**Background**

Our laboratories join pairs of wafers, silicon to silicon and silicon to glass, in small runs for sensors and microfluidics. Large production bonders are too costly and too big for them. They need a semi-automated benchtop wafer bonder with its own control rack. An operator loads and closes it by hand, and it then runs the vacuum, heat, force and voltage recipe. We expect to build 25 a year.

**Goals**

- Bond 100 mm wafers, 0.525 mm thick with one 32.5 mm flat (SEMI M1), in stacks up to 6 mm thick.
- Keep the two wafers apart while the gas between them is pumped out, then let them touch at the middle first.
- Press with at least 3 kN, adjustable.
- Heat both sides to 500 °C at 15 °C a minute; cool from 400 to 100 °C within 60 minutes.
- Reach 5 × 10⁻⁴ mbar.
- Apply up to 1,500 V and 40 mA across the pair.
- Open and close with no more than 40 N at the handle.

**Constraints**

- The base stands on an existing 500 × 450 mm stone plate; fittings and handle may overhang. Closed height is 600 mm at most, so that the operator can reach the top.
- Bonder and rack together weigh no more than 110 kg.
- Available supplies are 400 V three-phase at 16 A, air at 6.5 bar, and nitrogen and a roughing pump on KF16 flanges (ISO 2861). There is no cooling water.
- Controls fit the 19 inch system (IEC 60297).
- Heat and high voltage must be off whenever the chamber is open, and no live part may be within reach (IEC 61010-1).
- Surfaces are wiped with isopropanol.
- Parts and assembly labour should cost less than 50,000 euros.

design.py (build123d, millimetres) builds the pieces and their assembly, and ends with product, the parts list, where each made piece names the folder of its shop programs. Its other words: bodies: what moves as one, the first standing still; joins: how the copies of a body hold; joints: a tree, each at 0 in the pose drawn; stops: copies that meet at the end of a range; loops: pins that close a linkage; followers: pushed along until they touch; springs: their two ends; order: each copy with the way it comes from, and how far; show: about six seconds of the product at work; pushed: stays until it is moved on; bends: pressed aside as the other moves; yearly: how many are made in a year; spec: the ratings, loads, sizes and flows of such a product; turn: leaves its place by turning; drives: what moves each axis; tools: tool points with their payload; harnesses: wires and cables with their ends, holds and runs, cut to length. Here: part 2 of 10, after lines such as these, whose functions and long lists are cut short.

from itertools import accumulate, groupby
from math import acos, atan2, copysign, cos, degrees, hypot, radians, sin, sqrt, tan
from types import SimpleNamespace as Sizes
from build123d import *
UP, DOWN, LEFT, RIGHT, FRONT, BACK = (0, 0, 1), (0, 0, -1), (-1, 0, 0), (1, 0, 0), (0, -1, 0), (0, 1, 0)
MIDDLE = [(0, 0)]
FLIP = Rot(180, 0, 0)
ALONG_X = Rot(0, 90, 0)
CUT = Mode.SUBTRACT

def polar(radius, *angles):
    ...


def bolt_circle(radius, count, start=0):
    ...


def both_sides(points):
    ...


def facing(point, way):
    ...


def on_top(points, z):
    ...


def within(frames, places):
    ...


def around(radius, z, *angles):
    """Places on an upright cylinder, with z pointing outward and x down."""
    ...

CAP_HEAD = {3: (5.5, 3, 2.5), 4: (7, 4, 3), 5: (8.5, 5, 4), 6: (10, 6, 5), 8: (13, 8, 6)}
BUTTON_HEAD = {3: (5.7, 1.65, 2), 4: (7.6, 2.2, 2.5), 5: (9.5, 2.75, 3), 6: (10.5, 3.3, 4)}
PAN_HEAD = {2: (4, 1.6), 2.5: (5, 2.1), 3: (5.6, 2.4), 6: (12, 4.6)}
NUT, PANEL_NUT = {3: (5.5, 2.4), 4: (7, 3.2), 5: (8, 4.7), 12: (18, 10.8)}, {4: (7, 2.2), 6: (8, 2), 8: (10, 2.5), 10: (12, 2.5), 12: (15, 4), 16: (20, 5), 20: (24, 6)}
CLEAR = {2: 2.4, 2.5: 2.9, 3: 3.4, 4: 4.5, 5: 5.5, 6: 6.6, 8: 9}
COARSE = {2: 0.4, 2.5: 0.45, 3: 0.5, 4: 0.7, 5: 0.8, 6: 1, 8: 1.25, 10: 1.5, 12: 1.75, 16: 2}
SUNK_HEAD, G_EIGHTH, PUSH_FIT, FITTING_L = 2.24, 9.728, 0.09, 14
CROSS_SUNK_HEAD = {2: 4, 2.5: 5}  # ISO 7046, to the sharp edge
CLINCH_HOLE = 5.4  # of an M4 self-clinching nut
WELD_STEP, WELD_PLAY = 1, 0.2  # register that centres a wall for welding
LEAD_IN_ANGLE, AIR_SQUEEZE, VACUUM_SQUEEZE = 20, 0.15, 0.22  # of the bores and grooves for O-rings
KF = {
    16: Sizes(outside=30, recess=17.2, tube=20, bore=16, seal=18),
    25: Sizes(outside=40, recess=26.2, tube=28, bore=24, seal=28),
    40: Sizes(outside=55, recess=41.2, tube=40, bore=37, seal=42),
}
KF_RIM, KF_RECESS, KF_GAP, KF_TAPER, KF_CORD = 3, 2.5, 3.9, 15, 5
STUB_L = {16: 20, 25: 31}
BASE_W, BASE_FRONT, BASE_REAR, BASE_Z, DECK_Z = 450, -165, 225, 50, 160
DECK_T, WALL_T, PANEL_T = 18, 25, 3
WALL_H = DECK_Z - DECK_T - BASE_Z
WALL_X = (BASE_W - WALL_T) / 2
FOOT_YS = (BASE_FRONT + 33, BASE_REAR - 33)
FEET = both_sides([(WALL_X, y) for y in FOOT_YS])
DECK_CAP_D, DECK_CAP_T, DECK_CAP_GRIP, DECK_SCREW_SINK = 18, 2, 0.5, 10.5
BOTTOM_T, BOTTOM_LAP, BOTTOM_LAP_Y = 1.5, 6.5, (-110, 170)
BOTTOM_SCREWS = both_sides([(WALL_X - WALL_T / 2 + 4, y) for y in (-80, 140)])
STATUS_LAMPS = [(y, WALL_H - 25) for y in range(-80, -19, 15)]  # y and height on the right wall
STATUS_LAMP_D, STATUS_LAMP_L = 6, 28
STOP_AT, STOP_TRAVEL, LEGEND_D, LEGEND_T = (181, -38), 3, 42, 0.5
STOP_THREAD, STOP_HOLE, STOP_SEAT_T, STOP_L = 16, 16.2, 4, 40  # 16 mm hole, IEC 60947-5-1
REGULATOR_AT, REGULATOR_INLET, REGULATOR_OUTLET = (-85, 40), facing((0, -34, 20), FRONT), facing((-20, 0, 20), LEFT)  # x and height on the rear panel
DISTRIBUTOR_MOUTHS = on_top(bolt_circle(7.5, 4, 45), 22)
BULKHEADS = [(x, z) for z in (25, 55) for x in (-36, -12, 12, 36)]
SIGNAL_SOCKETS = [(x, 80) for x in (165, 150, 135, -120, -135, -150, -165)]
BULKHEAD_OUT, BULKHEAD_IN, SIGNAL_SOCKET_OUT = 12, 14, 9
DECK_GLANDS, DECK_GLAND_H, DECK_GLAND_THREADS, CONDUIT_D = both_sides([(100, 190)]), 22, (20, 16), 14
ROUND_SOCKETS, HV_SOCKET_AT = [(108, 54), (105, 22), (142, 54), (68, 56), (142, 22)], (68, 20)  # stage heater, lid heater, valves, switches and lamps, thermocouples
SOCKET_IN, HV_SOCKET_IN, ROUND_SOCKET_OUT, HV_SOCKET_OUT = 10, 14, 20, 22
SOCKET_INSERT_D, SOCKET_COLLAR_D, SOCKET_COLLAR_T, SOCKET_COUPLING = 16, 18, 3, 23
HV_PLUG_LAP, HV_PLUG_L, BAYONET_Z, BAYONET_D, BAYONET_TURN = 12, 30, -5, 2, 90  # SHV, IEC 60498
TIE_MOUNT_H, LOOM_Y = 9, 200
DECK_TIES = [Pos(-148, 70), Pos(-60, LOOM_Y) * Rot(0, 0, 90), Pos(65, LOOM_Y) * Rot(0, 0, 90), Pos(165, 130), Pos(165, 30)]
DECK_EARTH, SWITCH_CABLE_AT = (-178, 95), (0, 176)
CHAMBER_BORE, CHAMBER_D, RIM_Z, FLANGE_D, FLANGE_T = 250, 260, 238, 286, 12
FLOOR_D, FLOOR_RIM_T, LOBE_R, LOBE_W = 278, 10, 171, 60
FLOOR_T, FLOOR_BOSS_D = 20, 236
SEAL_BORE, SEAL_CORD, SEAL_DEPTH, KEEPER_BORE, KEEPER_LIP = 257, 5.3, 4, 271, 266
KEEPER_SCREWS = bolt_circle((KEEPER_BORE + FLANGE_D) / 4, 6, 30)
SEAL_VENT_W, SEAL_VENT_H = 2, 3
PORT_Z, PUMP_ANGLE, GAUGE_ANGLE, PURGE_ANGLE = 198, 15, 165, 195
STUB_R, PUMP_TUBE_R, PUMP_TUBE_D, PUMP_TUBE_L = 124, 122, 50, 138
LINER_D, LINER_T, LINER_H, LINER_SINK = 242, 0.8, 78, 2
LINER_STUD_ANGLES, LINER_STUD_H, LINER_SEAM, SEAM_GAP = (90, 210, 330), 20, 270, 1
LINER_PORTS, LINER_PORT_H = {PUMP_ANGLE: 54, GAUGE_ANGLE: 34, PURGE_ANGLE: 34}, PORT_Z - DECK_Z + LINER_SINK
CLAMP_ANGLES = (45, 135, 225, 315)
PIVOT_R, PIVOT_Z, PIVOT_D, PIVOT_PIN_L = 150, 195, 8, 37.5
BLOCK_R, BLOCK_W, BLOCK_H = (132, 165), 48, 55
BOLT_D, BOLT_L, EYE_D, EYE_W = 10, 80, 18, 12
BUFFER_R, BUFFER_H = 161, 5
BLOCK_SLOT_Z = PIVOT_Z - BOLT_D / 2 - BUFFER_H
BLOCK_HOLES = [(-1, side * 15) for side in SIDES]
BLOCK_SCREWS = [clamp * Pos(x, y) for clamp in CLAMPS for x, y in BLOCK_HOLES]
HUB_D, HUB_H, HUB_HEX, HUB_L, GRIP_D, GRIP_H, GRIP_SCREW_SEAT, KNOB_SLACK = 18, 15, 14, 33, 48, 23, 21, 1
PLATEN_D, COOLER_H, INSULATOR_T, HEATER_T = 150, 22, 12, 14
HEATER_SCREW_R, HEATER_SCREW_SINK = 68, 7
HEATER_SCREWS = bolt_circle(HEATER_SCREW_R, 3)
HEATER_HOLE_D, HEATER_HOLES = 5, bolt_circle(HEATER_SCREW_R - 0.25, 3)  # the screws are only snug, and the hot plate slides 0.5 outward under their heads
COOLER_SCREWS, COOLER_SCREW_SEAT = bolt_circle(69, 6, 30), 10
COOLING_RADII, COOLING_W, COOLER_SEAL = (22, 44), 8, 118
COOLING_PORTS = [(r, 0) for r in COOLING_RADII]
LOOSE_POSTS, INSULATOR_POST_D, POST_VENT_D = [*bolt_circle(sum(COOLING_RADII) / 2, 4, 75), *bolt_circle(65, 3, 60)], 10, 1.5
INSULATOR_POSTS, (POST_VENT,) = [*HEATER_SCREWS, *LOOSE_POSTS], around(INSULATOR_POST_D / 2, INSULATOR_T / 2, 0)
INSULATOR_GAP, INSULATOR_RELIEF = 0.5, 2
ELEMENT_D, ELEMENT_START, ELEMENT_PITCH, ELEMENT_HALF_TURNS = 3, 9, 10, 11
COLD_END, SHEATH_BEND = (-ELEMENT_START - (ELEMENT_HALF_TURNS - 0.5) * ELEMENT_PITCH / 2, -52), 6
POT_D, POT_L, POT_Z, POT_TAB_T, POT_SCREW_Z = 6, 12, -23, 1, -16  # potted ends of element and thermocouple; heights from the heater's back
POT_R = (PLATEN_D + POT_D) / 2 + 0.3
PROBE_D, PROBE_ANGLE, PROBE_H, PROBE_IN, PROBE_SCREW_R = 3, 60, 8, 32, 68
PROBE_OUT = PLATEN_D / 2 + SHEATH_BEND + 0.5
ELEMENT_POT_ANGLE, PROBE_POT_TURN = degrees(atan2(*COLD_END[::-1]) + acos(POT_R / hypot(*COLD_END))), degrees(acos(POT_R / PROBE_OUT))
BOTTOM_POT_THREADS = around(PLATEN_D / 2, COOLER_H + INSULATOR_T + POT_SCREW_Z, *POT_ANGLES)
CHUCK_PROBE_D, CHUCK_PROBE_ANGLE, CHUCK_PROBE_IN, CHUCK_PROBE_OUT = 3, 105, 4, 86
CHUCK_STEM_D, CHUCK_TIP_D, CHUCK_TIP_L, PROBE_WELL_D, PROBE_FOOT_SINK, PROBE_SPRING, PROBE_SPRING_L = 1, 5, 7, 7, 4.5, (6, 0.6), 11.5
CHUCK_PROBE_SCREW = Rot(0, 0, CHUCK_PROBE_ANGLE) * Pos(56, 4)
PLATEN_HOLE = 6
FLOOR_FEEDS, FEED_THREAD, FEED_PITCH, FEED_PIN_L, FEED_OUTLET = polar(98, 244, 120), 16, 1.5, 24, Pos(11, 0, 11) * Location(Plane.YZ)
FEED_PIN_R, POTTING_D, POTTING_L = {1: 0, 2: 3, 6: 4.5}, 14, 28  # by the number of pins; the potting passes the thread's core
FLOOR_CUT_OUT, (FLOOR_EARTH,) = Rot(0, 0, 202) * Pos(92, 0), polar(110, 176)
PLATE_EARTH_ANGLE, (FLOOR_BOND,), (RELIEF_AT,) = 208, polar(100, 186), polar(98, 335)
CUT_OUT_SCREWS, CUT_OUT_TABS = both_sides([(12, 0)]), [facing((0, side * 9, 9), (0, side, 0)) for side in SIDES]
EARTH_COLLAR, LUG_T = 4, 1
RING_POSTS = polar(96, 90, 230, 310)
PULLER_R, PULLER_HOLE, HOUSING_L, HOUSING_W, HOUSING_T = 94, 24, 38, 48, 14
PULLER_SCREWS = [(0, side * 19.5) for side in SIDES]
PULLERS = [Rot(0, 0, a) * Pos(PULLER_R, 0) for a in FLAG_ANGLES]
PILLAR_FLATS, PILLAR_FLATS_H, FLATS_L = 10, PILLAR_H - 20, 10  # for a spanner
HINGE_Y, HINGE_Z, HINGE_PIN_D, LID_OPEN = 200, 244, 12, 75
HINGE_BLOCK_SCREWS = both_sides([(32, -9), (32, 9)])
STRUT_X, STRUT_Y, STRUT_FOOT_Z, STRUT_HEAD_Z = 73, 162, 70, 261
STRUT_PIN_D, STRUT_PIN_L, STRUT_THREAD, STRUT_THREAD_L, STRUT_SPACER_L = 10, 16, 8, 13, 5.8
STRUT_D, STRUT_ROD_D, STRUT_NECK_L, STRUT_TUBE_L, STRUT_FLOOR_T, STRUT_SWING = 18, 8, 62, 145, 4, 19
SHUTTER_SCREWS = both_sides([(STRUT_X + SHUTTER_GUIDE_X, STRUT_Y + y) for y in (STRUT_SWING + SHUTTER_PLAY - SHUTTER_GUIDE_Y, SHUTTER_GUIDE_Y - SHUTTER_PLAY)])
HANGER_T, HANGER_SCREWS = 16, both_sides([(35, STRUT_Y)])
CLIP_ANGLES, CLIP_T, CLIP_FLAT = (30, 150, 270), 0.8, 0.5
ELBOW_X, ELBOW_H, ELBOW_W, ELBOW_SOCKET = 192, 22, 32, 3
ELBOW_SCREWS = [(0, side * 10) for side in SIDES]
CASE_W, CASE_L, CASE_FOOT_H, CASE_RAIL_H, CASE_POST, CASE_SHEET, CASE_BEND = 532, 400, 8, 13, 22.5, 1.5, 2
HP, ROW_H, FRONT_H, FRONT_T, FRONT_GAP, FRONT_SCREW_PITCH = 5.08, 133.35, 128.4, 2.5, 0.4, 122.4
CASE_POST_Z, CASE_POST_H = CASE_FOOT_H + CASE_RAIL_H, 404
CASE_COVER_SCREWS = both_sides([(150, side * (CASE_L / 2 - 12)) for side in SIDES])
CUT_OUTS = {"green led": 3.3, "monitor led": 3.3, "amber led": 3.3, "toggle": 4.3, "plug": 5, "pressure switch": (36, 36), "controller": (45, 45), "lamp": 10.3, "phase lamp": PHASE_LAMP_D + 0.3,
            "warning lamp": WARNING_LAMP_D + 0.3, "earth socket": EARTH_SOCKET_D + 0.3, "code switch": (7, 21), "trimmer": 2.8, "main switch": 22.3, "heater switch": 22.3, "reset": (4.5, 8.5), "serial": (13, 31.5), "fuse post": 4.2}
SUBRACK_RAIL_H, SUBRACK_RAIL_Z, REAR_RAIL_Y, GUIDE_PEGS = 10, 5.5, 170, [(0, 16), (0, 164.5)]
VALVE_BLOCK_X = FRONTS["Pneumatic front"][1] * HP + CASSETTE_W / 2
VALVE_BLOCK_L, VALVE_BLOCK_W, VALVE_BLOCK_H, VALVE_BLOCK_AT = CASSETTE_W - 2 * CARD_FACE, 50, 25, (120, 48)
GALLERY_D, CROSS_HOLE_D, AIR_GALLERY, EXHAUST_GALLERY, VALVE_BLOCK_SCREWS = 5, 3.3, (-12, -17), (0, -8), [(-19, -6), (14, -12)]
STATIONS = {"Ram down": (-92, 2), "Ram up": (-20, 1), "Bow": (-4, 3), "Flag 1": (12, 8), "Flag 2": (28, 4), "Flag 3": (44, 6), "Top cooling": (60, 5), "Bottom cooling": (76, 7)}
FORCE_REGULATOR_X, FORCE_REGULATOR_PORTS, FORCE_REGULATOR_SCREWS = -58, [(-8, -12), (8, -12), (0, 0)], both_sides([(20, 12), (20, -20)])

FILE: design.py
FORCE_REGULATOR_H, FORCE_REGULATOR_LEAD = 58, facing((0, -30, 50), FRONT)
GALLERY_LS = (VALVE_BLOCK_L / 2 + FORCE_REGULATOR_X - 5, VALVE_BLOCK_L / 2 - FORCE_REGULATOR_X - 5, VALVE_BLOCK_L)  # regulated air, main air, exhaust
BLOCK_OUTLETS = [facing((x, VALVE_BLOCK_W / 2, AIR_GALLERY[1]), BACK) for x in (*(x for x, _ in STATIONS.values()), -44)]
BLOCK_INLET = facing((94, VALVE_BLOCK_W / 2, AIR_GALLERY[1]), BACK)
LIFT_OUTLET, LIFT_REGULATOR_L = list(STATIONS).index("Ram up"), 22
BLOCK_GAUGE_PORTS, BLOCK_EXHAUSTS = ([facing((x, -VALVE_BLOCK_W / 2, z), FRONT) for x in xs] for xs, (_, z) in (((-72, 4), AIR_GALLERY), ((-28, 52), EXHAUST_GALLERY)))

# Mounting plate behind the subracks, with a top-hat rail (IEC 60715)
PLATE_T, PLATE_W, PLATE_YS = 2.5, 424, (120, 396)
PLATE_Z = CASE_POST_Z + PLATE_T
PLATE_FRONT_SCREWS, PLATE_REAR_SCREWS = both_sides([(75, REAR_RAIL_Y), (170, REAR_RAIL_Y)]), both_sides([(195, CASE_L - 12)])
CASE_RAIL_THREADS = sorted({(x, 12) for x, _ in [*CASE_COVER_SCREWS, *PLATE_REAR_SCREWS]})
TOP_HAT_Y, TOP_HAT_XS, TOP_HAT_W, TOP_HAT_H = 280, (-110, 208), 35, 7.5
TOP_HAT_SCREWS = [(x, TOP_HAT_Y) for x in (-90, 45, 180)]
# Units on the rail; entry is the height of their row of terminals, at the front and at the back
RAIL_UNITS = {
    "End clamp": Sizes(width=8, length=44, height=30, ways=0, entry=12), "Phase terminals": Sizes(width=24, length=48, height=40, ways=3, entry=18),
    "Control terminals": Sizes(width=16, length=48, height=40, ways=2, entry=18), "Neutral terminals": Sizes(width=40, length=48, height=40, ways=5, entry=18),
    "Earth terminals": Sizes(width=48, length=48, height=40, ways=6, entry=18), "Contactor": Sizes(width=45, length=58, height=58, ways=3, entry=30),
    "Solid-state relay": Sizes(width=22.5, length=90, height=100, ways=2, entry=72), "Power supply": Sizes(width=55, length=90, height=100, ways=3, entry=72),
}
RAIL_ROW = ["End clamp", "Phase terminals", "Control terminals", "Neutral terminals", "Earth terminals", "Contactor", *2 * ["End clamp", "Solid-state relay"], "End clamp", "Power supply", "End clamp"]
COIL_TERMINALS = [(x, -15, 49) for x in (5, -5)]
HV_MODULE_AT, HV_MODULE_W, HV_MODULE_L, HV_MODULE_H, HV_MODULE_SCREWS = (-162, 265), 84, 120, 70, both_sides([(32, -66), (32, 66)])
HV_MODULE_MAINS, HV_MODULE_OUTLET, HV_MODULE_REMOTE = facing((8, HV_MODULE_L / 2 + 8, 28), BACK), Pos(0, 45, HV_MODULE_H + 10), Pos(0, -42, HV_MODULE_H)
PLATE_NUTS = [*TOP_HAT_SCREWS, *((HV_MODULE_AT[0] + x, HV_MODULE_AT[1] + y) for x, y in HV_MODULE_SCREWS)]
PLATE_TIES = [Pos(x, y) * Rot(0, 0, 90) for x, y in ((45, 140), (135, 140), (118, 205), (48, 368), (-92, 368))]
WALL_TIES = [(125, 155), (222, 170)]

# Back of the rack: x as seen from behind, and height
RACK_SOCKETS, RACK_HV_SOCKET_AT = [(-5, 165), (45, 165), (-80, 262), (95, 215), (-150, 285), (95, 165)], (150, 135)  # stage heater, lid heater, valves, switches and lamps, turbo pump, thermocouples
RACK_BULKHEADS, RACK_AIR_INLET = [(x, 302) for x in (110, *range(66, -67, -22), 88)], (-100, 302)
MAINS_GLAND_AT, MAINS_CABLE_D, BACK_EARTH, FAN_AT = (-178, 62), 10.6, (-75, 75), (-110, 165)
FAN_W, FAN_T, FAN_HOLE, FAN_SCREWS, GRILLE_T = 80, 25, 76, both_sides([(35.75, -35.75), (35.75, 35.75)]), 2

# What hangs on each of the bonder's signal sockets, and its current. Coils and lamps are switched in their returns
VALVE_CIRCUITS = {"Purge": 0.05, "Wide-range gauge": 0.1, "Thermal gauge": 0.1, "Foreline valve": 0.33, "Bypass": 0.05, "Chamber valve": 0.13, "Vent": 0.05}
VALVE_NETS = {name: ["+24V", "0V", f"{name} signal", f"{name} return"] if "gauge" in name else ["+24V drives", name] for name in VALVE_CIRCUITS}
STOP_NETS, LID_NETS, LAMP_NETS = ["+24V", "Stop loop", "+24V", "+24V drives"], ["Stop loop", "Lid loop"], [f"Lamp {k + 1}" for k in range(len(STATUS_LAMPS))]
STAGE_JUNCTIONS, LID_JUNCTIONS = ["Bottom control", "Bottom limit", "Chuck"], ["Top control", "Top limit"]
JUNCTIONS = [*STAGE_JUNCTIONS, *LID_JUNCTIONS]
SERIAL_BUS, GAUGE_NETS = ["Reset", "SCK", "MOSI", "MISO"], [net for nets in VALVE_NETS.values() for net in nets[2:]]
LINK_BUS = [net for pair in zip(SERIAL_BUS, ("Select interface", "0V", "Select valves", "0V")) for net in pair]  # with the select line of each card in the top row
LINK_NETS = [*3 * ["+24V"], *2 * ["+24V drives"], "+12V", "+5V", "0V", *LINK_BUS, *GAUGE_NETS, "0V", "Ram pressure", "Air pressure", "Force set", "0V", "Purge"]
# Plugs on the backplanes: kind, place, side, and the net of each pin
HEADERS = {
    "Lower backplane": {
        "Supply": ("pluggable", (140, 35), BACK, ["+24V in", "0V"]),
        "Fan": ("JST XH", (282, 160), BACK, ["+24V", "0V"]),
        "Stage probes": ("pluggable", (150, 160), BACK, [f"{junction} {sign}" for junction in STAGE_JUNCTIONS for sign in "+-"]),
        "Lid probes": ("pluggable", (110, 160), BACK, [f"{junction} {sign}" for junction in LID_JUNCTIONS for sign in "+-"]),
        "Switches": ("Micro-Fit", (150, 225), BACK, [*STOP_NETS, *LID_NETS, *(net for lamp in LAMP_NETS for net in ("+24V", lamp))]),
        "Heater control": ("pluggable", (225, 108), BACK, ["Contactor", "0V", "Bottom enable", "Bottom heat", "Top enable", "Top heat"]),
        "High-voltage control": ("pluggable", (50, 160), BACK, ["HV set", "HV limit", "HV voltage", "HV current", "HV enable", "0V"]),
        "Lower link": ("IDC", (50, 225), BACK, LINK_NETS),
        "Temperature": ("pluggable", (295, 95), FRONT, ["+24V", "0V", "Bottom control +", "Bottom control -", "Bottom heat", "RS485 A", "RS485 B"]),
        "Vacuum": ("pluggable", (208, 228), FRONT, [*VALVE_NETS["Wide-range gauge"], "Purge", "RS485 A", "RS485 B"]),
        "Warning": ("JST XH", (337, 232), FRONT, ["+24V", "Warning"]),
    },
    "Upper backplane": {
        "Upper link": ("IDC", (50, 25), BACK, LINK_NETS),
        "Valves": ("Micro-Fit", (282, 66), BACK, [net for nets in VALVE_NETS.values() for net in nets]),
        "Pump control": ("pluggable", (290, 92), BACK, ["Pump start", "Pump ready", "0V"]),
        **{name: ("JST XH", (VALVE_BLOCK_X + x, 108), FRONT, ["+24V drives", name]) for name, (x, _) in STATIONS.items()},
        **{name: ("JST XH", (VALVE_BLOCK_X + x, 108), FRONT, ["+24V", "0V", name]) for name, x in (("Ram pressure", -79), ("Force set", FORCE_REGULATOR_X), ("Air pressure", -34))},
    },
}


# ---------------------------------------------------------------- features


def disc(d, z0, z1, at=MIDDLE, mode=Mode.ADD):
    with Locations(*at), Locations((0, 0, (z0 + z1) / 2)):
        Cylinder(d / 2, abs(z1 - z0), mode=mode)


def bore(d, z0, z1, at=MIDDLE):
    disc(d, z0, z1, at, CUT)


def prism(points, z0, z1, at=MIDDLE, r=0, mode=Mode.ADD):
    """An outline with corners of radius r, extruded from z0 to z1."""
    with BuildSketch(Plane.XY.offset(min(z0, z1))) as outline:
        Polygon(*points, align=None)
        if r:
            fillet(outline.vertices(), r)
    solid = extrude(outline.sketch, abs(z1 - z0), dir=UP, mode=Mode.PRIVATE)
    with Locations(*at):
        add(solid, mode=mode)


def block(xs, ys, z0, z1, at=MIDDLE, r=0, mode=Mode.ADD):
    """A box; xs and ys are each a pair of limits, or a width about the middle."""
    (x0, x1), (y0, y1) = (s if isinstance(s, tuple) else (-s / 2, s / 2) for s in (xs, ys))
    prism([(x0, y0), (x1, y0), (x1, y1), (x0, y1)], z0, z1, at, r, mode)


def pocket(xs, ys, z0, z1, at=MIDDLE, r=0):
    block(xs, ys, z0, z1, at, r, CUT)


def slot(width, start, end, z0, z1, at=MIDDLE, mode=CUT):
    with BuildSketch(Plane.XY.offset(z0)) as outline:
        SlotCenterPoint((Vector(start) + Vector(end)) / 2, end, width)
    solid = extrude(outline.sketch, z1 - z0, dir=UP, mode=Mode.PRIVATE)
    with Locations(*at):
        add(solid, mode=mode)


def hexagon(flats, z0, z1, at=MIDDLE, mode=Mode.ADD):
    prism(bolt_circle(flats / sqrt(3), 6), z0, z1, at, mode=mode)


def turned(points, at=MIDDLE, mode=Mode.ADD):
    """A section of (diameter, z) points, revolved about z."""
    with BuildSketch(Plane.XZ) as section:
        Polygon(*[(d / 2, z) for d, z in points], align=None)
    solid = revolve(section.sketch, Axis.Z, mode=Mode.PRIVATE)
    with Locations(*at):
        add(solid, mode=mode)


def ring(inside, outside, z0, z1, at=MIDDLE, mode=Mode.ADD):
    turned([(inside, z0), (outside, z0), (outside, z1), (inside, z1)], at, mode)


def puck(d, z0, z1, edge, at=MIDDLE):
    """A disc with both edges chamfered."""
    turned([(0, z0), (d - 2 * edge, z0), (d, z0 + edge), (d, z1 - edge), (d - 2 * edge, z1), (0, z1)], at)


def countersunk(thread, depth, at, head=None):
    head = head or SUNK_HEAD * thread
    turned([(0, 0), (head, 0), (CLEAR[thread], (CLEAR[thread] - head) / 2), (CLEAR[thread], -depth), (0, -depth)], at, CUT)


def counterbored(thread, depth, room, at):
    """A clearance hole under the seat of a cap screw, with room for the head above it."""
    bore(CLEAR[thread], -depth, 0, at)
    bore(CAP_HEAD[thread][0] + 1, 0, room, at)


def face_groove(seal, cord, at):
    """The groove of a face seal, squeezed by a quarter."""
    ring(seal, seal + 2.7 * cord, -0.75 * cord, 0, at, CUT)


def in_face_groove(face, cord):
    return face * Pos(0, 0, -0.375 * cord)


def piston_groove(d, cord, z, squeeze=AIR_SQUEEZE):
    ring(d - 2 * (1 - squeeze) * cord, d + 1, z - 0.65 * cord, z + 0.65 * cord, mode=CUT)


def rod_groove(d, cord, z, squeeze=AIR_SQUEEZE):
    bore(d + 2 * (1 - squeeze) * cord, z - 0.65 * cord, z + 0.65 * cord)


def lead_in(d, mouth, end):
    """The cone that closes an O-ring as it enters a bore."""
    turned([(0, mouth), (d + 2 * abs(end - mouth) * tan(radians(LEAD_IN_ANGLE)), mouth), (d, end), (0, end)], mode=CUT)


def spanner_flats(flats, top):
    pocket(flats, 2 * flats, top - FLATS_L, top, both_sides([(flats, 0)]))


def stud(d, length, at=MIDDLE, pitch=None):
    """A thread below a shoulder on z = 0, with its relief and lead-in."""
    pitch = pitch or COARSE[d]
    root, relief = d - 1.5 * pitch, 1.5 * pitch
    turned([(0, 0), (root, 0), (root, -relief), (d, -relief), (d, 0.75 * pitch - length), (root, -length), (0, -length)], at)


def sheath(d, points, radius):
    """A round cable along points, with bends of that radius."""
    with BuildLine() as path:
        FilletPolyline(*points, radius=radius)
    with BuildSketch(Plane(origin=points[0], z_dir=Vector(points[1]) - Vector(points[0]))) as section:
        Circle(d / 2)
    sweep(section.sketch, path.line)


def flange_section(size, tube=None):
    """A clamp flange's outline, from the bottom of its recess round to its neck."""
    kf = KF[size]
    tube = tube or kf.tube
    return [(kf.recess, KF_RECESS), (kf.recess, 0), (kf.outside, 0), (kf.outside, KF_RIM), (tube, KF_RIM + (kf.outside - tube) / 2 * tan(radians(KF_TAPER)))]


def flanged_neck(size, length, at=MIDDLE, tube=None):
    """A clamp flange on z = 0 with its neck, not yet bored."""
    turned([(0, KF_RECESS), *flange_section(size, tube), (tube or KF[size].tube, length), (0, length)], at)


# ---------------------------------------------------------------- standard parts


def shank(d, length):
    turned([(0, 0), (d, 0), (d, 0.1 * d - length), (0.8 * d, -length), (0, -length)])


def cross_recess(d, top):
    pocket(d * 1.1, d * 0.25, top - 0.5 * d, top, [Rot(0, 0, 0), Rot(0, 0, 90)])


def make_cap_screw(d, length):
    head, high, key = CAP_HEAD[d]
    with BuildPart() as screw:
        turned([(0, 0), (head, 0), (head, 0.9 * high), (0.9 * head, high), (0, high)])
        shank(d, length)
        hexagon(key, 0.45 * high, high, mode=CUT)
    return screw.part


def make_button_screw(d, length):
    head, high, key = BUTTON_HEAD[d]
    with BuildPart() as screw:
        turned([(0, 0), (head, 0), (head, 0.15 * high), (0.9 * head, 0.45 * high), (0.72 * head, 0.78 * high), (0.48 * head, high), (0, high)])
        shank(d, length)
        hexagon(key, 0.35 * high, high, mode=CUT)
    return screw.part


def make_pan_screw(d, length):
    head, high = PAN_HEAD[d]
    with BuildPart() as screw:
        turned([(0, 0), (head, 0), (head, 0.45 * high), (0.85 * head, 0.78 * high), (0.6 * head, high), (0, high)])
        shank(d, length)
        cross_recess(d, high)
    return screw.part


def make_sunk_screw(d, length):
    with BuildPart() as screw:
        turned([(0, 0), (SUNK_HEAD * d, 0), (0, -SUNK_HEAD * d / 2)])
        shank(d, length)
        hexagon(0.62 * d, -0.45 * d, 0, mode=CUT)
    return screw.part


def make_cross_sunk_screw(d, length):
    head = CROSS_SUNK_HEAD[d]
    with BuildPart() as screw:
        turned([(0, 0), (head, 0), (0, -head / 2)])
        shank(d, length)
        cross_recess(d, 0)
    return screw.part


def make_set_screw(d, length):
    with BuildPart() as screw:
        shank(d, length)
        hexagon(d / 2, -d / 2, 0, mode=CUT)
    return screw.part


def make_flat_head_screw(d, length, head, high):
    with BuildPart() as screw:
        disc(head, 0, high)
        shank(d, length)
        pocket(head, 0.25 * d, high - min(high / 2, 1), high)
    return screw.part


def make_vented(fastener):
    """Drilled through, so that a blind thread in the vacuum traps no air."""
    box = fastener.bounding_box()
    with BuildPart() as vented:
        add(fastener)
        bore(1, box.min.Z, box.max.Z)
    return vented.part


def make_earth_stud():
    with BuildPart() as earth:
        shank(4, 4.5)
        hexagon(8, 0, EARTH_COLLAR)
        puck(4, 1, EARTH_COLLAR + 8, 0.4)
    return earth.part


def make_round_socket():
    """The shell of an M23 socket."""
    with BuildPart() as shell:
        disc(20, -SOCKET_IN, ROUND_SOCKET_OUT)
        hexagon(26, 0, 3)
        disc(SOCKET_COUPLING, 0, ROUND_SOCKET_OUT)
        bore(SOCKET_INSERT_D, -SOCKET_IN, ROUND_SOCKET_OUT)
        bore(SOCKET_COLLAR_D, 0, SOCKET_COLLAR_T)
    return shell.part


def make_socket_insert():
    """Its collar is captive in the shell."""
    with BuildPart() as insert:
        disc(SOCKET_INSERT_D, -SOCKET_IN, ROUND_SOCKET_OUT - 8)
        disc(SOCKET_INSERT_D - 2, 0, ROUND_SOCKET_OUT - 1)
        disc(SOCKET_COLLAR_D, 0, SOCKET_COLLAR_T)
    return insert.part


def make_bulkhead_union(thread, flats, tube):
    with BuildPart() as union:
        add(make_panel_socket(thread, flats, BULKHEAD_OUT, BULKHEAD_IN, tube))
        bore(tube, -BULKHEAD_IN, 8 - BULKHEAD_IN)
        bore(tube - 1, -BULKHEAD_IN, BULKHEAD_OUT)
    return union.part


def make_tie_mount():
    """The bundle lies along y on the saddle; the tie passes beneath it."""
    with BuildPart() as mount:
        block(10, 16, 0, TIE_MOUNT_H, r=2)
        pocket(10, 5, TIE_MOUNT_H - 4, TIE_MOUNT_H - 2)
        counterbored(3, 2, TIE_MOUNT_H, [Pos(0, 0, 2)])
    return mount.part


def make_shoulder_screw():
    with BuildPart() as screw:
        puck(16, 0, 7, 0.5)
        disc(STRUT_PIN_D - 0.03, -STRUT_PIN_L, 0)
        shank(STRUT_THREAD, STRUT_PIN_L + STRUT_THREAD_L)
        hexagon(5, 3, 7, mode=CUT)
    return screw.part


def make_nut(d, sizes=NUT):
    flats, high = sizes[d]
    with BuildPart() as nut:
        hexagon(flats, 0, high)
        bore(d, 0, high)
    return nut.part


def make_clinch_nut():
    with BuildPart() as nut:
        ring(4, 7.9, 0, 2)
        ring(4, CLINCH_HOLE, -0.9, 0)
    return nut.part


def make_wing_nut():
    with BuildPart() as nut:
        turned([(0, 0), (10, 0), (8, 6.5), (0, 6.5)])
        prism([(3, 1), (12.5, 8), (12.5, 13), (7, 13), (3, 6.5)], -1, 1, [Rot(0, 0, a) * Rot(90, 0, 0) for a in (0, 180)], r=1.5)
        bore(5, 0, 13)
    return nut.part


def make_dowel(d, length):
    with BuildPart() as dowel:
        puck(d, 0, length, d / 10)
    return dowel.part


def make_plain_ring(inside, outside, length):
    with BuildPart() as tube:
        ring(inside, outside, 0, length)
    return tube.part


def make_coil_spring(outside, wire, fitted):
    return make_plain_ring(outside - 2 * wire, outside, fitted)


def make_o_ring(inside, cord):
    with BuildPart() as seal:
        Torus((inside + cord) / 2, cord / 2)
    return seal.part


def make_spacer(thread, flats, length, stud):
    with BuildPart() as spacer:
        hexagon(flats, 0, length)
        shank(thread, stud)
        bore(thread, max(length - 10, 1.5), length)
    return spacer.part


def make_air_fitting(thread=5, length=4, body=8, tube=4):
    """Straight push-in fitting."""
    with BuildPart() as fitting:
        turned([(0, -length), (thread, -length), (thread, 0), (body, 0), (body, 12), (tube + 2, 12), (tube + 2, 13), (body, 13), (body, FITTING_L), (0, FITTING_L)])
        bore(tube - 1.5, -length, FITTING_L)
    return fitting.part


def make_cooling_fitting():
    # All metal, with a union nut: it and its PTFE hose bear the heat that soaks back when the cooling air fails
    with BuildPart() as fitting:
        shank(5, 4)
        hexagon(8, 0, 4)
        disc(7, 4, 6)
        hexagon(8, 6, FITTING_L)
        bore(2.5, -4, FITTING_L)
    return fitting.part


# ---------------------------------------------------------------- base


def floor_outline(play=0):
    with BuildSketch() as outline:
        Circle(FLOOR_D / 2 + play)
        for angle in CLAMP_ANGLES[:2]:
            Rectangle(2 * (LOBE_R + play), LOBE_W + 2 * play, rotation=angle)
        fillet(outline.vertices(), 10)
    return outline.sketch


def make_deck():
    """The chamber's floor lies flush in a lobed pocket; z = 0 is the top."""
    with BuildPart() as deck:
        block(BASE_W, (BASE_FRONT, BASE_REAR), -DECK_T, 0)
        chamfer(deck.edges().group_by(Axis.Z)[-1], 1)
        extrude(floor_outline(0.5), -FLOOR_RIM_T, mode=CUT)
        counterbored(8, DECK_T, DECK_SCREW_SINK, on_top(FEET, -DECK_SCREW_SINK))
        bore(DECK_CAP_D, -DECK_CAP_T, 0, FEET)
        bore(STOP_HOLE, -DECK_T, 0, [STOP_AT])
        # Openings for the floor's boss, the stop switch's nut, the glands and the gas springs, and the hinge's holes
        bore(FLOOR_BOSS_D + 4, -DECK_T, 0)
        bore(30, -DECK_T, -STOP_SEAT_T, [STOP_AT])
        bore(CLEAR[8], -DECK_T, 0, BLOCK_SCREWS)
        bore(CLEAR[8], -DECK_T, 0, [(x, HINGE_Y + y) for x, y in HINGE_BLOCK_SCREWS])
        counterbored(6, DECK_T, 7, on_top(HANGER_SCREWS, -7))
        for d, at in zip(DECK_GLAND_THREADS, DECK_GLANDS):
            bore(d, -DECK_T, 0, [at])
        slot(STRUT_D + 2, (0, 0), (0, STRUT_SWING), -DECK_T, 0, both_sides([(STRUT_X, STRUT_Y)]))
        bore(4, -11, 0, SHUTTER_SCREWS)
        # Way for the lid switch's cable, and threads for the earth stud and the tie mounts
        bore(7, -DECK_T, 0, [SWITCH_CABLE_AT])
        bore(4, -DECK_T, 9 - DECK_T, [DECK_EARTH])
        bore(3, -DECK_T, 8 - DECK_T, DECK_TIES)
    return deck.part


def make_side_wall(side):
    ends = (BASE_FRONT + PANEL_T, BASE_REAR - PANEL_T)
    with BuildPart() as wall:
        block(WALL_T, ends, 0, WALL_H)
        bore(12, 0, 32, [(0, y) for y in FOOT_YS])
        bore(8, WALL_H - 22, WALL_H, [(0, y) for y in FOOT_YS])
        bore(5, -14, 0, [facing((0, y, WALL_H / 2), way) for y, way in zip(ends, (FRONT, BACK))])
        # Rebate for the bottom panel
        pocket(2 * BOTTOM_LAP, BOTTOM_LAP_Y, 0, BOTTOM_T, [(-side * WALL_T / 2, 0)], r=5)
        bore(3, 0, 12, [(x - side * WALL_X, y) for x, y in BOTTOM_SCREWS if x * side > 0])
        if side > 0:
            bore(STATUS_LAMP_D, -WALL_T, 0, [facing((WALL_T / 2, y, z), RIGHT) for y, z in STATUS_LAMPS])
    return wall.part


def make_front_panel():
    with BuildPart() as panel:
        block(BASE_W, (0, WALL_H - 0.5), 0, PANEL_T)
        bore(CLEAR[5], 0, PANEL_T, both_sides([(WALL_X, WALL_H / 2)]))
    return panel.part


def make_rear_panel():
    # Carries every line that leaves the base
    with BuildPart() as panel:
        add(make_front_panel())
        bore(20.2, 0, PANEL_T, [REGULATOR_AT, *ROUND_SOCKETS])
        bore(12.2, 0, PANEL_T, [HV_SOCKET_AT, *BULKHEADS])
        bore(8, 0, PANEL_T, SIGNAL_SOCKETS)
        bore(CLEAR[4], 0, PANEL_T, both_sides([(ELBOW_X + x, ELBOW_H + z) for x, z in ELBOW_SCREWS]))
    return panel.part


def make_bottom_panel():
    # Slotted to let the cooling air out, and narrow enough to slide out between the feet
    inside = BASE_W - 2 * WALL_T
    with BuildPart() as panel:
        block(inside - 1, (BASE_FRONT + PANEL_T + 0.5, BASE_REAR - PANEL_T - 0.5), 0, BOTTOM_T, r=2)
        block(inside + 2 * BOTTOM_LAP - 1, (BOTTOM_LAP_Y[0] + 1, BOTTOM_LAP_Y[1] - 1), 0, BOTTOM_T, r=5)
        for x, y in BOTTOM_SCREWS:
            slot(CLEAR[3], (x, y), (copysign(WALL_X, x), y), 0, BOTTOM_T)
        slot(4, (0, -30), (0, 30), 0, BOTTOM_T, [(x, 0) for x in range(-60, 61, 12)])
    return panel.part


def make_levelling_foot():
    with BuildPart() as foot:
        turned([(0, 0), (46, 0), (46, 2), (50, 2), (50, 15), (48.5, 17.5), (45, 19), (24, 21.5), (20, 25), (0, 25)])
        hexagon(14, 25, 32)
        puck(12, 30, BASE_Z + 24, 1)
    return foot.part


def make_deck_cap():
    with BuildPart() as cap:
        turned([(0, 0), (DECK_CAP_D + DECK_CAP_GRIP, 0), (DECK_CAP_D + DECK_CAP_GRIP, DECK_CAP_T), (DECK_CAP_D - 4, DECK_CAP_T + 0.5), (0, DECK_CAP_T + 0.5)])
    return cap.part


def make_stop_switch():
    with BuildPart() as switch:
        disc(STOP_THREAD, -12, 0)
        disc(15, -STOP_L, 0)
        disc(19, 0, 6)
        bore(10.1, -8, 6)
    return switch.part


def make_stop_button():
    skirt = 6 + STOP_TRAVEL
    with BuildPart() as button:
        turned([(0, skirt), (22, skirt), (24, skirt + 3), (24, 24), (0, 24)])
        fillet(button.edges().sort_by(Axis.Z)[-1], 3)
        disc(10, -4, skirt)
    return button.part


def make_panel_lamp(body, lens, high, depth):
    with BuildPart() as lamp:
        disc(lens, 0, high)
        fillet(lamp.edges().sort_by(Axis.Z)[-1], min(lens / 3, high * 0.8))
        disc(body, -depth, 0)
    return lamp.part


def make_blanking_plug():
    """Its split stem snaps behind the front."""
    hole, tip = CUT_OUTS["plug"], -FRONT_T - 3
    with BuildPart() as plug:
        add(make_panel_lamp(hole - 0.2, 6.5, 0.8, FRONT_T))
        turned([(0, -FRONT_T), (hole + 0.8, -FRONT_T), (hole + 0.8, -FRONT_T - 0.4), (hole - 1, tip), (0, tip)])
        pocket(2 * hole, 2, tip, 0)
    return plug.part


def make_panel_socket(thread, flats, out, depth, mouth):
    """A socket that screws into a panel."""
    with BuildPart() as socket:
        disc(thread, -depth, out)
        hexagon(flats, 0, 3)
        bore(mouth, out - 8, out)
    return socket.part

def make_high_voltage_socket():
    # SHV panel socket with the two studs of its bayonet
    with BuildPart() as socket:
        add(make_panel_socket(12, 16, HV_SOCKET_OUT, HV_SOCKET_IN, 8))
        disc(BAYONET_D, -1, 1.5, around(6, HV_SOCKET_OUT + BAYONET_Z, 0, 180))
    return socket.part


def make_high_voltage_plug():
    # SHV cable plug with a recessed contact; its bayonet sleeve laps over the socket, whose mouth is z = 0, and locks by a quarter turn
    half = BAYONET_D / 2 + 0.05
    with BuildPart() as plug:
        puck(16, -HV_PLUG_LAP, 8, 1)
        turned([(0, 8), (11, 8), (11, 18), (6, HV_PLUG_L), (0, HV_PLUG_L)])
        bore(12, -HV_PLUG_LAP, 0)
        pocket((-half, 10), (-half, 10), BAYONET_Z - half, BAYONET_Z + half, [Pos(), Rot(0, 0, 180)])
        pocket(20, 2 * half, -HV_PLUG_LAP, BAYONET_Z, [Rot(0, 0, BAYONET_TURN)])
    return plug.part


def make_lift_regulator():
    # Screws into the valve block and takes the lift line's fitting
    with BuildPart() as regulator:
        shank(5, 4)
        hexagon(12, 0, LIFT_REGULATOR_L)
        bore(5, LIFT_REGULATOR_L - 6, LIFT_REGULATOR_L)
        bore(2.5, -4, LIFT_REGULATOR_L)
    return regulator.part


def make_air_regulator():
    with BuildPart() as regulator:
        disc(20, -12, 0)
        block(40, 40, 0, 38, r=5)
        puck(28, 36, 68, 2)
        puck(26, 18, 32, 1, [facing((0, 0, 20), BACK)])
        disc(12, -16, 0, [REGULATOR_INLET])
        bore(4, -12, 0, [REGULATOR_INLET])
        bore(G_EIGHTH, -8, 0, [REGULATOR_OUTLET])
    return regulator.part


def make_air_distributor():
    with BuildPart() as distributor:
        disc(G_EIGHTH, -6, 0)
        hexagon(14, 0, 6)
        disc(11.5, -17, 0, DISTRIBUTOR_MOUTHS)
        bore(4, -12, 0, DISTRIBUTOR_MOUTHS)
    return distributor.part


def make_cable_gland(bundle, thread=16):
    with BuildPart() as gland:
        disc(thread, -9, 8)
        hexagon(thread + 3, 0, 4)
        hexagon(thread + 3, 8, DECK_GLAND_H - 5)
        puck(thread + 2, 9, DECK_GLAND_H, 3)
        bore(bundle, -9, DECK_GLAND_H)
    return gland.part


# ---------------------------------------------------------------- chamber and clamps


def make_chamber_floor():
    """z = 0 is the vacuum side."""
    with BuildPart() as floor:
        extrude(floor_outline(), -FLOOR_RIM_T)
        bore(CLEAR[8], -FLOOR_RIM_T, 0, BLOCK_SCREWS)
        # Boss, liner groove, and the holes for stage, cooling air, feedthroughs, relief valve and pullers
        disc(FLOOR_BOSS_D, -FLOOR_T, 0)
        ring(LINER_D - 5.6, LINER_D + 0.4, -LINER_SINK, 0, mode=CUT)
        ring(CHAMBER_BORE - WELD_PLAY, CHAMBER_D + WELD_PLAY, -WELD_STEP, 0, mode=CUT)
        bore(5, -13, 0, COOLER_SCREWS)
        bore(4, -11, 0, [*RING_POSTS, FLOOR_BOND])
        bore(5, -FLOOR_T, 0, COOLING_PORTS)
        bore(FEED_THREAD, -FLOOR_T, 0, [*FLOOR_FEEDS, RELIEF_AT])
        bore(PULLER_HOLE, -FLOOR_T, 0, PULLERS)
        bore(4, -FLOOR_T, 9 - FLOOR_T, [*within(PULLERS, on_top(PULLER_SCREWS, 0)), FLOOR_EARTH])
        bore(3, -FLOOR_T, 8 - FLOOR_T, within([FLOOR_CUT_OUT], on_top(CUT_OUT_SCREWS, 0)))
    return floor.part


def make_chamber_wall():
    with BuildPart() as wall:
        ring(CHAMBER_BORE, CHAMBER_D, -WELD_STEP, RIM_Z - FLANGE_T - DECK_Z + WELD_STEP)
        bore(PUMP_TUBE_D + 0.1, -15, 0, around(CHAMBER_D / 2, PORT_Z - DECK_Z, PUMP_ANGLE))
        bore(KF[25].tube + 0.1, -15, 0, around(CHAMBER_D / 2, PORT_Z - DECK_Z, GAUGE_ANGLE, PURGE_ANGLE))
    return wall.part


def make_chamber_flange():
    """The lid's seal lies between the flange's raised land and the keeper; z = 0 is the land."""
    with BuildPart() as flange:
        turned([(CHAMBER_BORE, -FLANGE_T), (FLANGE_D, -FLANGE_T), (FLANGE_D, -SEAL_DEPTH), (SEAL_BORE, -SEAL_DEPTH), (SEAL_BORE, 0), (CHAMBER_BORE + 1, 0), (CHAMBER_BORE, -0.5)])
        bore(CHAMBER_D + WELD_PLAY, -FLANGE_T, WELD_STEP - FLANGE_T)
        bore(2.5, -FLANGE_T, 0, KEEPER_SCREWS)
        pocket(FLANGE_D, SEAL_VENT_W, -SEAL_VENT_H, 0)  # vents the seal's groove into the chamber
    return flange.part


def make_seal_keeper():
    """Its lip makes a half dovetail, which keeps the seal from lifting with the lid."""
    with BuildPart() as keeper:
        turned([(KEEPER_BORE, 0), (FLANGE_D, 0), (FLANGE_D, SEAL_DEPTH), (KEEPER_LIP, SEAL_DEPTH), (KEEPER_LIP, SEAL_DEPTH - 0.3), (KEEPER_BORE, SEAL_DEPTH - 2.3)])
        countersunk(2.5, SEAL_DEPTH, on_top(KEEPER_SCREWS, SEAL_DEPTH))
    return keeper.part


def make_stub(size):
    """Weld stub with an ISO 2861 flange."""
    with BuildPart() as stub:
        flanged_neck(size, STUB_L[size])
        bore(KF[size].bore, 0, STUB_L[size])
    return stub.part


def make_pump_tube():
    """KF40 flange; the neck leaves room for the clamp."""
    neck_d, neck_l = 44, 10
    with BuildPart() as tube:
        flanged_neck(40, neck_l, tube=neck_d)
        turned([(0, neck_l), (neck_d, neck_l), (PUMP_TUBE_D, neck_l + 3), (PUMP_TUBE_D, PUMP_TUBE_L), (0, PUMP_TUBE_L)])
        bore(40, 0, PUMP_TUBE_L)
    return tube.part


def make_liner():
    """Rolled reflector, open at a seam in front."""
    with BuildPart() as liner:
        ring(LINER_D - 2 * LINER_T, LINER_D, 0, LINER_H)
        pocket((0, LINER_D), SEAM_GAP, 0, LINER_H, [Rot(0, 0, LINER_SEAM)])
        for angle, d in LINER_PORTS.items():
            bore(d, -10, 1, around(LINER_D / 2, LINER_PORT_H, angle))
        bore(CLEAR[3], -5, 1, around(LINER_D / 2, LINER_STUD_H, *LINER_STUD_ANGLES))
    return liner.part


def make_clamp_block():
    """x points away from the chamber; the origin lies under the pivot."""
    pivot, floor = [facing((0, 0, PIVOT_Z - DECK_Z), BACK)], BLOCK_SLOT_Z - DECK_Z
    with BuildPart() as clamp:
        block(tuple(r - PIVOT_R for r in BLOCK_R), BLOCK_W, 0, BLOCK_H)
        chamfer(clamp.edges().filter_by(Axis.Z), 1.5)
        chamfer(clamp.edges().group_by(Axis.Z)[-1], 1)
        pocket(2 * BLOCK_W, EYE_W + 0.4, floor, BLOCK_H)
        bore(PIVOT_D, -14, BLOCK_W / 2, pivot)
        bore(6, -BLOCK_W / 2, 0, pivot)
        bore(3, floor - 10, floor, [(BUFFER_R - PIVOT_R, 0)])
        bore(11, BLOCK_H - 8, BLOCK_H, BLOCK_HOLES)
        bore(8, 0, 21, BLOCK_HOLES)
    return clamp.part


def make_pivot_pin():
    with BuildPart() as pin:
        turned([(0, 0), (12, 0), (12, 2.5), (11, 3), (0, 3)])
        disc(PIVOT_D - 0.04, -PIVOT_PIN_L, 0)
        stud(6, BLOCK_W - 1 - PIVOT_PIN_L, [Pos(0, 0, -PIVOT_PIN_L)])
        pocket(14, 1.5, 1.5, 3)
    return pin.part


def make_swing_bolt():
    """The eye's axis is y."""
    eye = [facing((0, 0, 0), BACK)]
    with BuildPart() as bolt:
        Sphere(EYE_D / 2)
        block(2 * EYE_D, EYE_W, -EYE_D, EYE_D, mode=Mode.INTERSECT)
        puck(BOLT_D, 0, BOLT_L, 1)
        bore(PIVOT_D, -EYE_W, EYE_W, eye)
    return bolt.part


def make_knob_hub():
    with BuildPart() as hub:
        puck(HUB_D, 0, HUB_H, 0.5)
        ring(HUB_D - 3, HUB_D + 1, 3, 4.5, mode=CUT)
        hexagon(HUB_HEX, HUB_H, HUB_L)
        bore(BOLT_D, 0, HUB_L - 5)
        bore(4, 0, HUB_L)
    return hub.part


def make_star_grip():
    with BuildPart() as grip:
        with BuildSketch(Plane.XZ):
            with BuildLine():
                rim = Spline((11, 0), (14, 5), (21, 9), (GRIP_D / 2, 14), (20, 19.5), (6, GRIP_H))
                Polyline(rim @ 1, (0, GRIP_H), (0, 0), rim @ 0)
            make_face()
        revolve(axis=Axis.Z)
        bore(20, 0, GRIP_H, bolt_circle(GRIP_D / 2 + 2, 4, 45))
        hexagon(HUB_HEX + 0.15, 0, HUB_L - HUB_H, mode=CUT)
        counterbored(4, GRIP_H, GRIP_H, [Pos(0, 0, GRIP_SCREW_SEAT)])
    return grip.part


def feed_pins(count):
    return bolt_circle(FEED_PIN_R[count], count, 90)


def sleeved_pins(count, d, mode=Mode.ADD):
    disc(d + 2, -14, -10, feed_pins(count), mode)
    disc(d, -FEED_PIN_L, -10, feed_pins(count), mode)


def make_feedthrough(pins, pin_d):
    """M16 body with a face seal on z = 0 and a swivelling terminal cap; the pins point into the vacuum, along -z."""
    with BuildPart() as feed:
        disc(FEED_THREAD, -10, 0)
        hexagon(27, 0, 6)
        puck(18, 5, 16, 1)
        block((0, FEED_OUTLET.position.X), 11, 7, 15, r=1)
        face_groove(19, 2, [FLIP])
        sleeved_pins(pins, pin_d)
    return feed.part


def make_terminal_potting():
    # Alumina-filled vacuum epoxy for 200 C, cast in a PTFE sleeve over the mains pins, their welds and the ends of the leads' insulation.
    # No live metal meets the gas, in which 230 V would strike at a few millibar
    with BuildPart() as potting:
        disc(POTTING_D, -POTTING_L, -10)
        sleeved_pins(2, 2, CUT)
    return potting.part


def make_relief_valve():
    # Seals on z = 0 like a feedthrough; vacuum holds it shut, and it blows off into the base
    with BuildPart() as valve:
        disc(FEED_THREAD, -10, 0)
        hexagon(27, 0, 6)
        puck(22, 5, 32, 1)
        face_groove(19, 2, [FLIP])
        bore(8, -10, 10)
        bore(5, -4, 1, around(11, 24, 0, 90, 180, 270))
    return valve.part


def make_thermal_cut_out():
    """Guards the vessel's wall and its seals; the platens have limiters of their own. Bimetal disc in a ceramic body, with a reset pin and a tab at each side."""
    with BuildPart() as cut_out:
        slot(8, *CUT_OUT_SCREWS, 0, 1, mode=Mode.ADD)
        puck(16, 0, 12, 0.5)
        disc(3, 12, 15)
        block(4.8, 30, 8.75, 9.25, r=1)
        bore(CLEAR[3], 0, 1, CUT_OUT_SCREWS)
    return cut_out.part


# ---------------------------------------------------------------- heaters and lower stage


def make_bottom_cooler():
    # Two ring channels, joined opposite the ports and closed by the floor
    inner, outer = COOLING_RADII
    with BuildPart() as cooler:
        disc(PLATEN_D, 0, COOLER_H)
        for radius in COOLING_RADII:
            ring(2 * radius - COOLING_W, 2 * radius + COOLING_W, 0, 12, mode=CUT)
        slot(COOLING_W - 1, (-outer, 0), (-inner, 0), 0, 12)
        face_groove(COOLER_SEAL, 3, [FLIP])
        counterbored(5, COOLER_H, COOLER_H, on_top(COOLER_SCREWS, COOLER_SCREW_SEAT))
        bore(4, COOLER_H - 10, COOLER_H, HEATER_SCREWS)
        slot(CHUCK_PROBE_D + 0.1, (0, 0), (PLATEN_D / 2, 0), COOLER_H - CHUCK_PROBE_D, COOLER_H, [Rot(0, 0, CHUCK_PROBE_ANGLE)])
        bore(3, COOLER_H - 7, COOLER_H, [CHUCK_PROBE_SCREW])
        bore(PROBE_WELL_D, COOLER_H - PROBE_FOOT_SINK - PROBE_SPRING_L, COOLER_H)
        bore(3, -8, 0, BOTTOM_POT_THREADS)
    return cooler.part


def make_insulator():
    # The disc is thinner than the posts by that gap, so that it dishes freely (0.3 at most) and bears none of the press force
    top = INSULATOR_T - INSULATOR_GAP
    with BuildPart() as insulator:
        disc(PLATEN_D, 0, top)
        bore(INSULATOR_POST_D + 1, 0, top, LOOSE_POSTS)
        for x, y in HEATER_SCREWS:
            slot(INSULATOR_POST_D + 0.3, (x, y), (2 * x, 2 * y), 0, top)
        bore(12, 0, INSULATOR_RELIEF, [CHUCK_PROBE_SCREW])
        turned([(0, 0), (PLATEN_HOLE + 2, 0), (PLATEN_HOLE, 1), (PLATEN_HOLE, top), (0, top)], mode=CUT)
    return insulator.part


def make_insulator_post():
    with BuildPart() as post:
        ring(CLEAR[4], INSULATOR_POST_D, 0, INSULATOR_T)
        bore(POST_VENT_D, -INSULATOR_POST_D / 2, 1, [POST_VENT])
    return post.part


def pot_place(angle):
    """The middle of a potted end; z runs along the cooler's rim, toward the leads."""
    return Rot(0, 0, angle) * facing((POT_R, 0, POT_Z), BACK)


def potted_end(angle):
    """Its tab is screwed to the cooler, which keeps the potting cool."""
    block((PLATEN_D / 2, PLATEN_D / 2 + POT_TAB_T), POT_L - 2, POT_Z, POT_SCREW_Z + 3.5, [Rot(0, 0, angle)])
    disc(POT_D, -POT_L / 2, POT_L / 2, [pot_place(angle)])
    bore(CLEAR[3], 0, POT_TAB_T, around(PLATEN_D / 2, POT_SCREW_Z, angle))


def element_track(width):
    """A spiral of half circles, with a cold end that runs straight out over the rim."""
    with BuildSketch() as track:
        for k in range(ELEMENT_HALF_TURNS):
            radius, centre = ELEMENT_START + k * ELEMENT_PITCH / 2, (k % 2 - 0.5) * ELEMENT_PITCH / 2
            with BuildSketch(mode=Mode.PRIVATE) as half, Locations((centre, 0)):
                Circle(radius + width / 2)
                Circle(radius - width / 2, mode=CUT)
                Rectangle(PLATEN_D, PLATEN_D, align=(Align.CENTER, Align.MIN if k % 2 else Align.MAX), mode=CUT)
            add(half.sketch)
        with Locations((ELEMENT_START - ELEMENT_PITCH / 4, 0)):
            Circle(width / 2)
        with Locations((COLD_END[0], 0)):
            Rectangle(width, -COLD_END[1] - SHEATH_BEND, align=(Align.CENTER, Align.MAX))
    return track.sketch


def make_heater_plate():
    # The element is brazed into the back, z = 0; the face is ground
    clips = around(PLATEN_D / 2 - CLIP_FLAT, HEATER_T / 2, *CLIP_ANGLES)
    with BuildPart() as plate:
        ring(PLATEN_HOLE, PLATEN_D, 0, HEATER_T)
        extrude(element_track(ELEMENT_D + 0.1), ELEMENT_D, mode=CUT)
        bore(HEATER_HOLE_D, 0, HEATER_T, HEATER_HOLES)
        bore(CAP_HEAD[4][0] + 1, HEATER_T - HEATER_SCREW_SINK, HEATER_T, HEATER_HOLES)
        pocket(2 * HEATER_T, 30, 0, 2, clips)
        bore(3, -8, 0, clips)
        bore(PROBE_D + 0.1, -PROBE_IN, 1, around(PLATEN_D / 2, PROBE_H, PROBE_ANGLE))
        bore(3, 0, PROBE_H, polar(PROBE_SCREW_R, PROBE_ANGLE))
    return plate.part


def make_heating_element():
    # Square-swaged twin-core mineral-insulated cable; its cold end runs back past the insulator into a potted sleeve
    x, y = COLD_END
    with BuildPart() as element:
        extrude(element_track(ELEMENT_D), ELEMENT_D)
        with BuildSketch(Plane.XZ.offset(-y - SHEATH_BEND)) as section, Locations((x, ELEMENT_D / 2)):
            Rectangle(ELEMENT_D, ELEMENT_D)
        revolve(section.sketch, Axis((x, y + SHEATH_BEND, ELEMENT_D / 2 - SHEATH_BEND), RIGHT), 90)
        sheath(ELEMENT_D - 0.2, [(x, y, ELEMENT_D / 2 - SHEATH_BEND), (x, y, POT_Z), pot_place(ELEMENT_POT_ANGLE).position], SHEATH_BEND)
        potted_end(ELEMENT_POT_ANGLE)
    return element.part


def make_heater_thermocouple():
    # Two junctions in one sheath: one for the controller, one for the limiter
    with BuildPart() as probe:
        sheath(PROBE_D, [(PLATEN_D / 2 - PROBE_IN, 0, PROBE_H), (PROBE_OUT, 0, PROBE_H), (PROBE_OUT, 0, POT_Z), pot_place(PROBE_POT_TURN).position], SHEATH_BEND)
        potted_end(PROBE_POT_TURN)
    return probe.part


def make_chuck_thermocouple():
    # A spring under its foot presses the flat tip on the chuck with 4 N; the thin stem flexes in the cooler's groove and drains little heat
    face = CHUCK_PROBE_D / 2
    tip = face + INSULATOR_T + HEATER_T + CHUCK_PROBE_IN
    with BuildPart() as probe:
        disc(PROBE_WELL_D - 0.2, face - PROBE_FOOT_SINK, face - 0.4)
        disc(CHUCK_STEM_D, 0, tip - 1)
        puck(CHUCK_TIP_D, tip - CHUCK_TIP_L, tip, 0.3)
        disc(CHUCK_STEM_D, 0, PLATEN_D / 2, [ALONG_X])
        disc(CHUCK_PROBE_D, 48, PLATEN_D / 2, [ALONG_X])
        disc(5, PLATEN_D / 2, CHUCK_PROBE_OUT, [ALONG_X])
    return probe.part
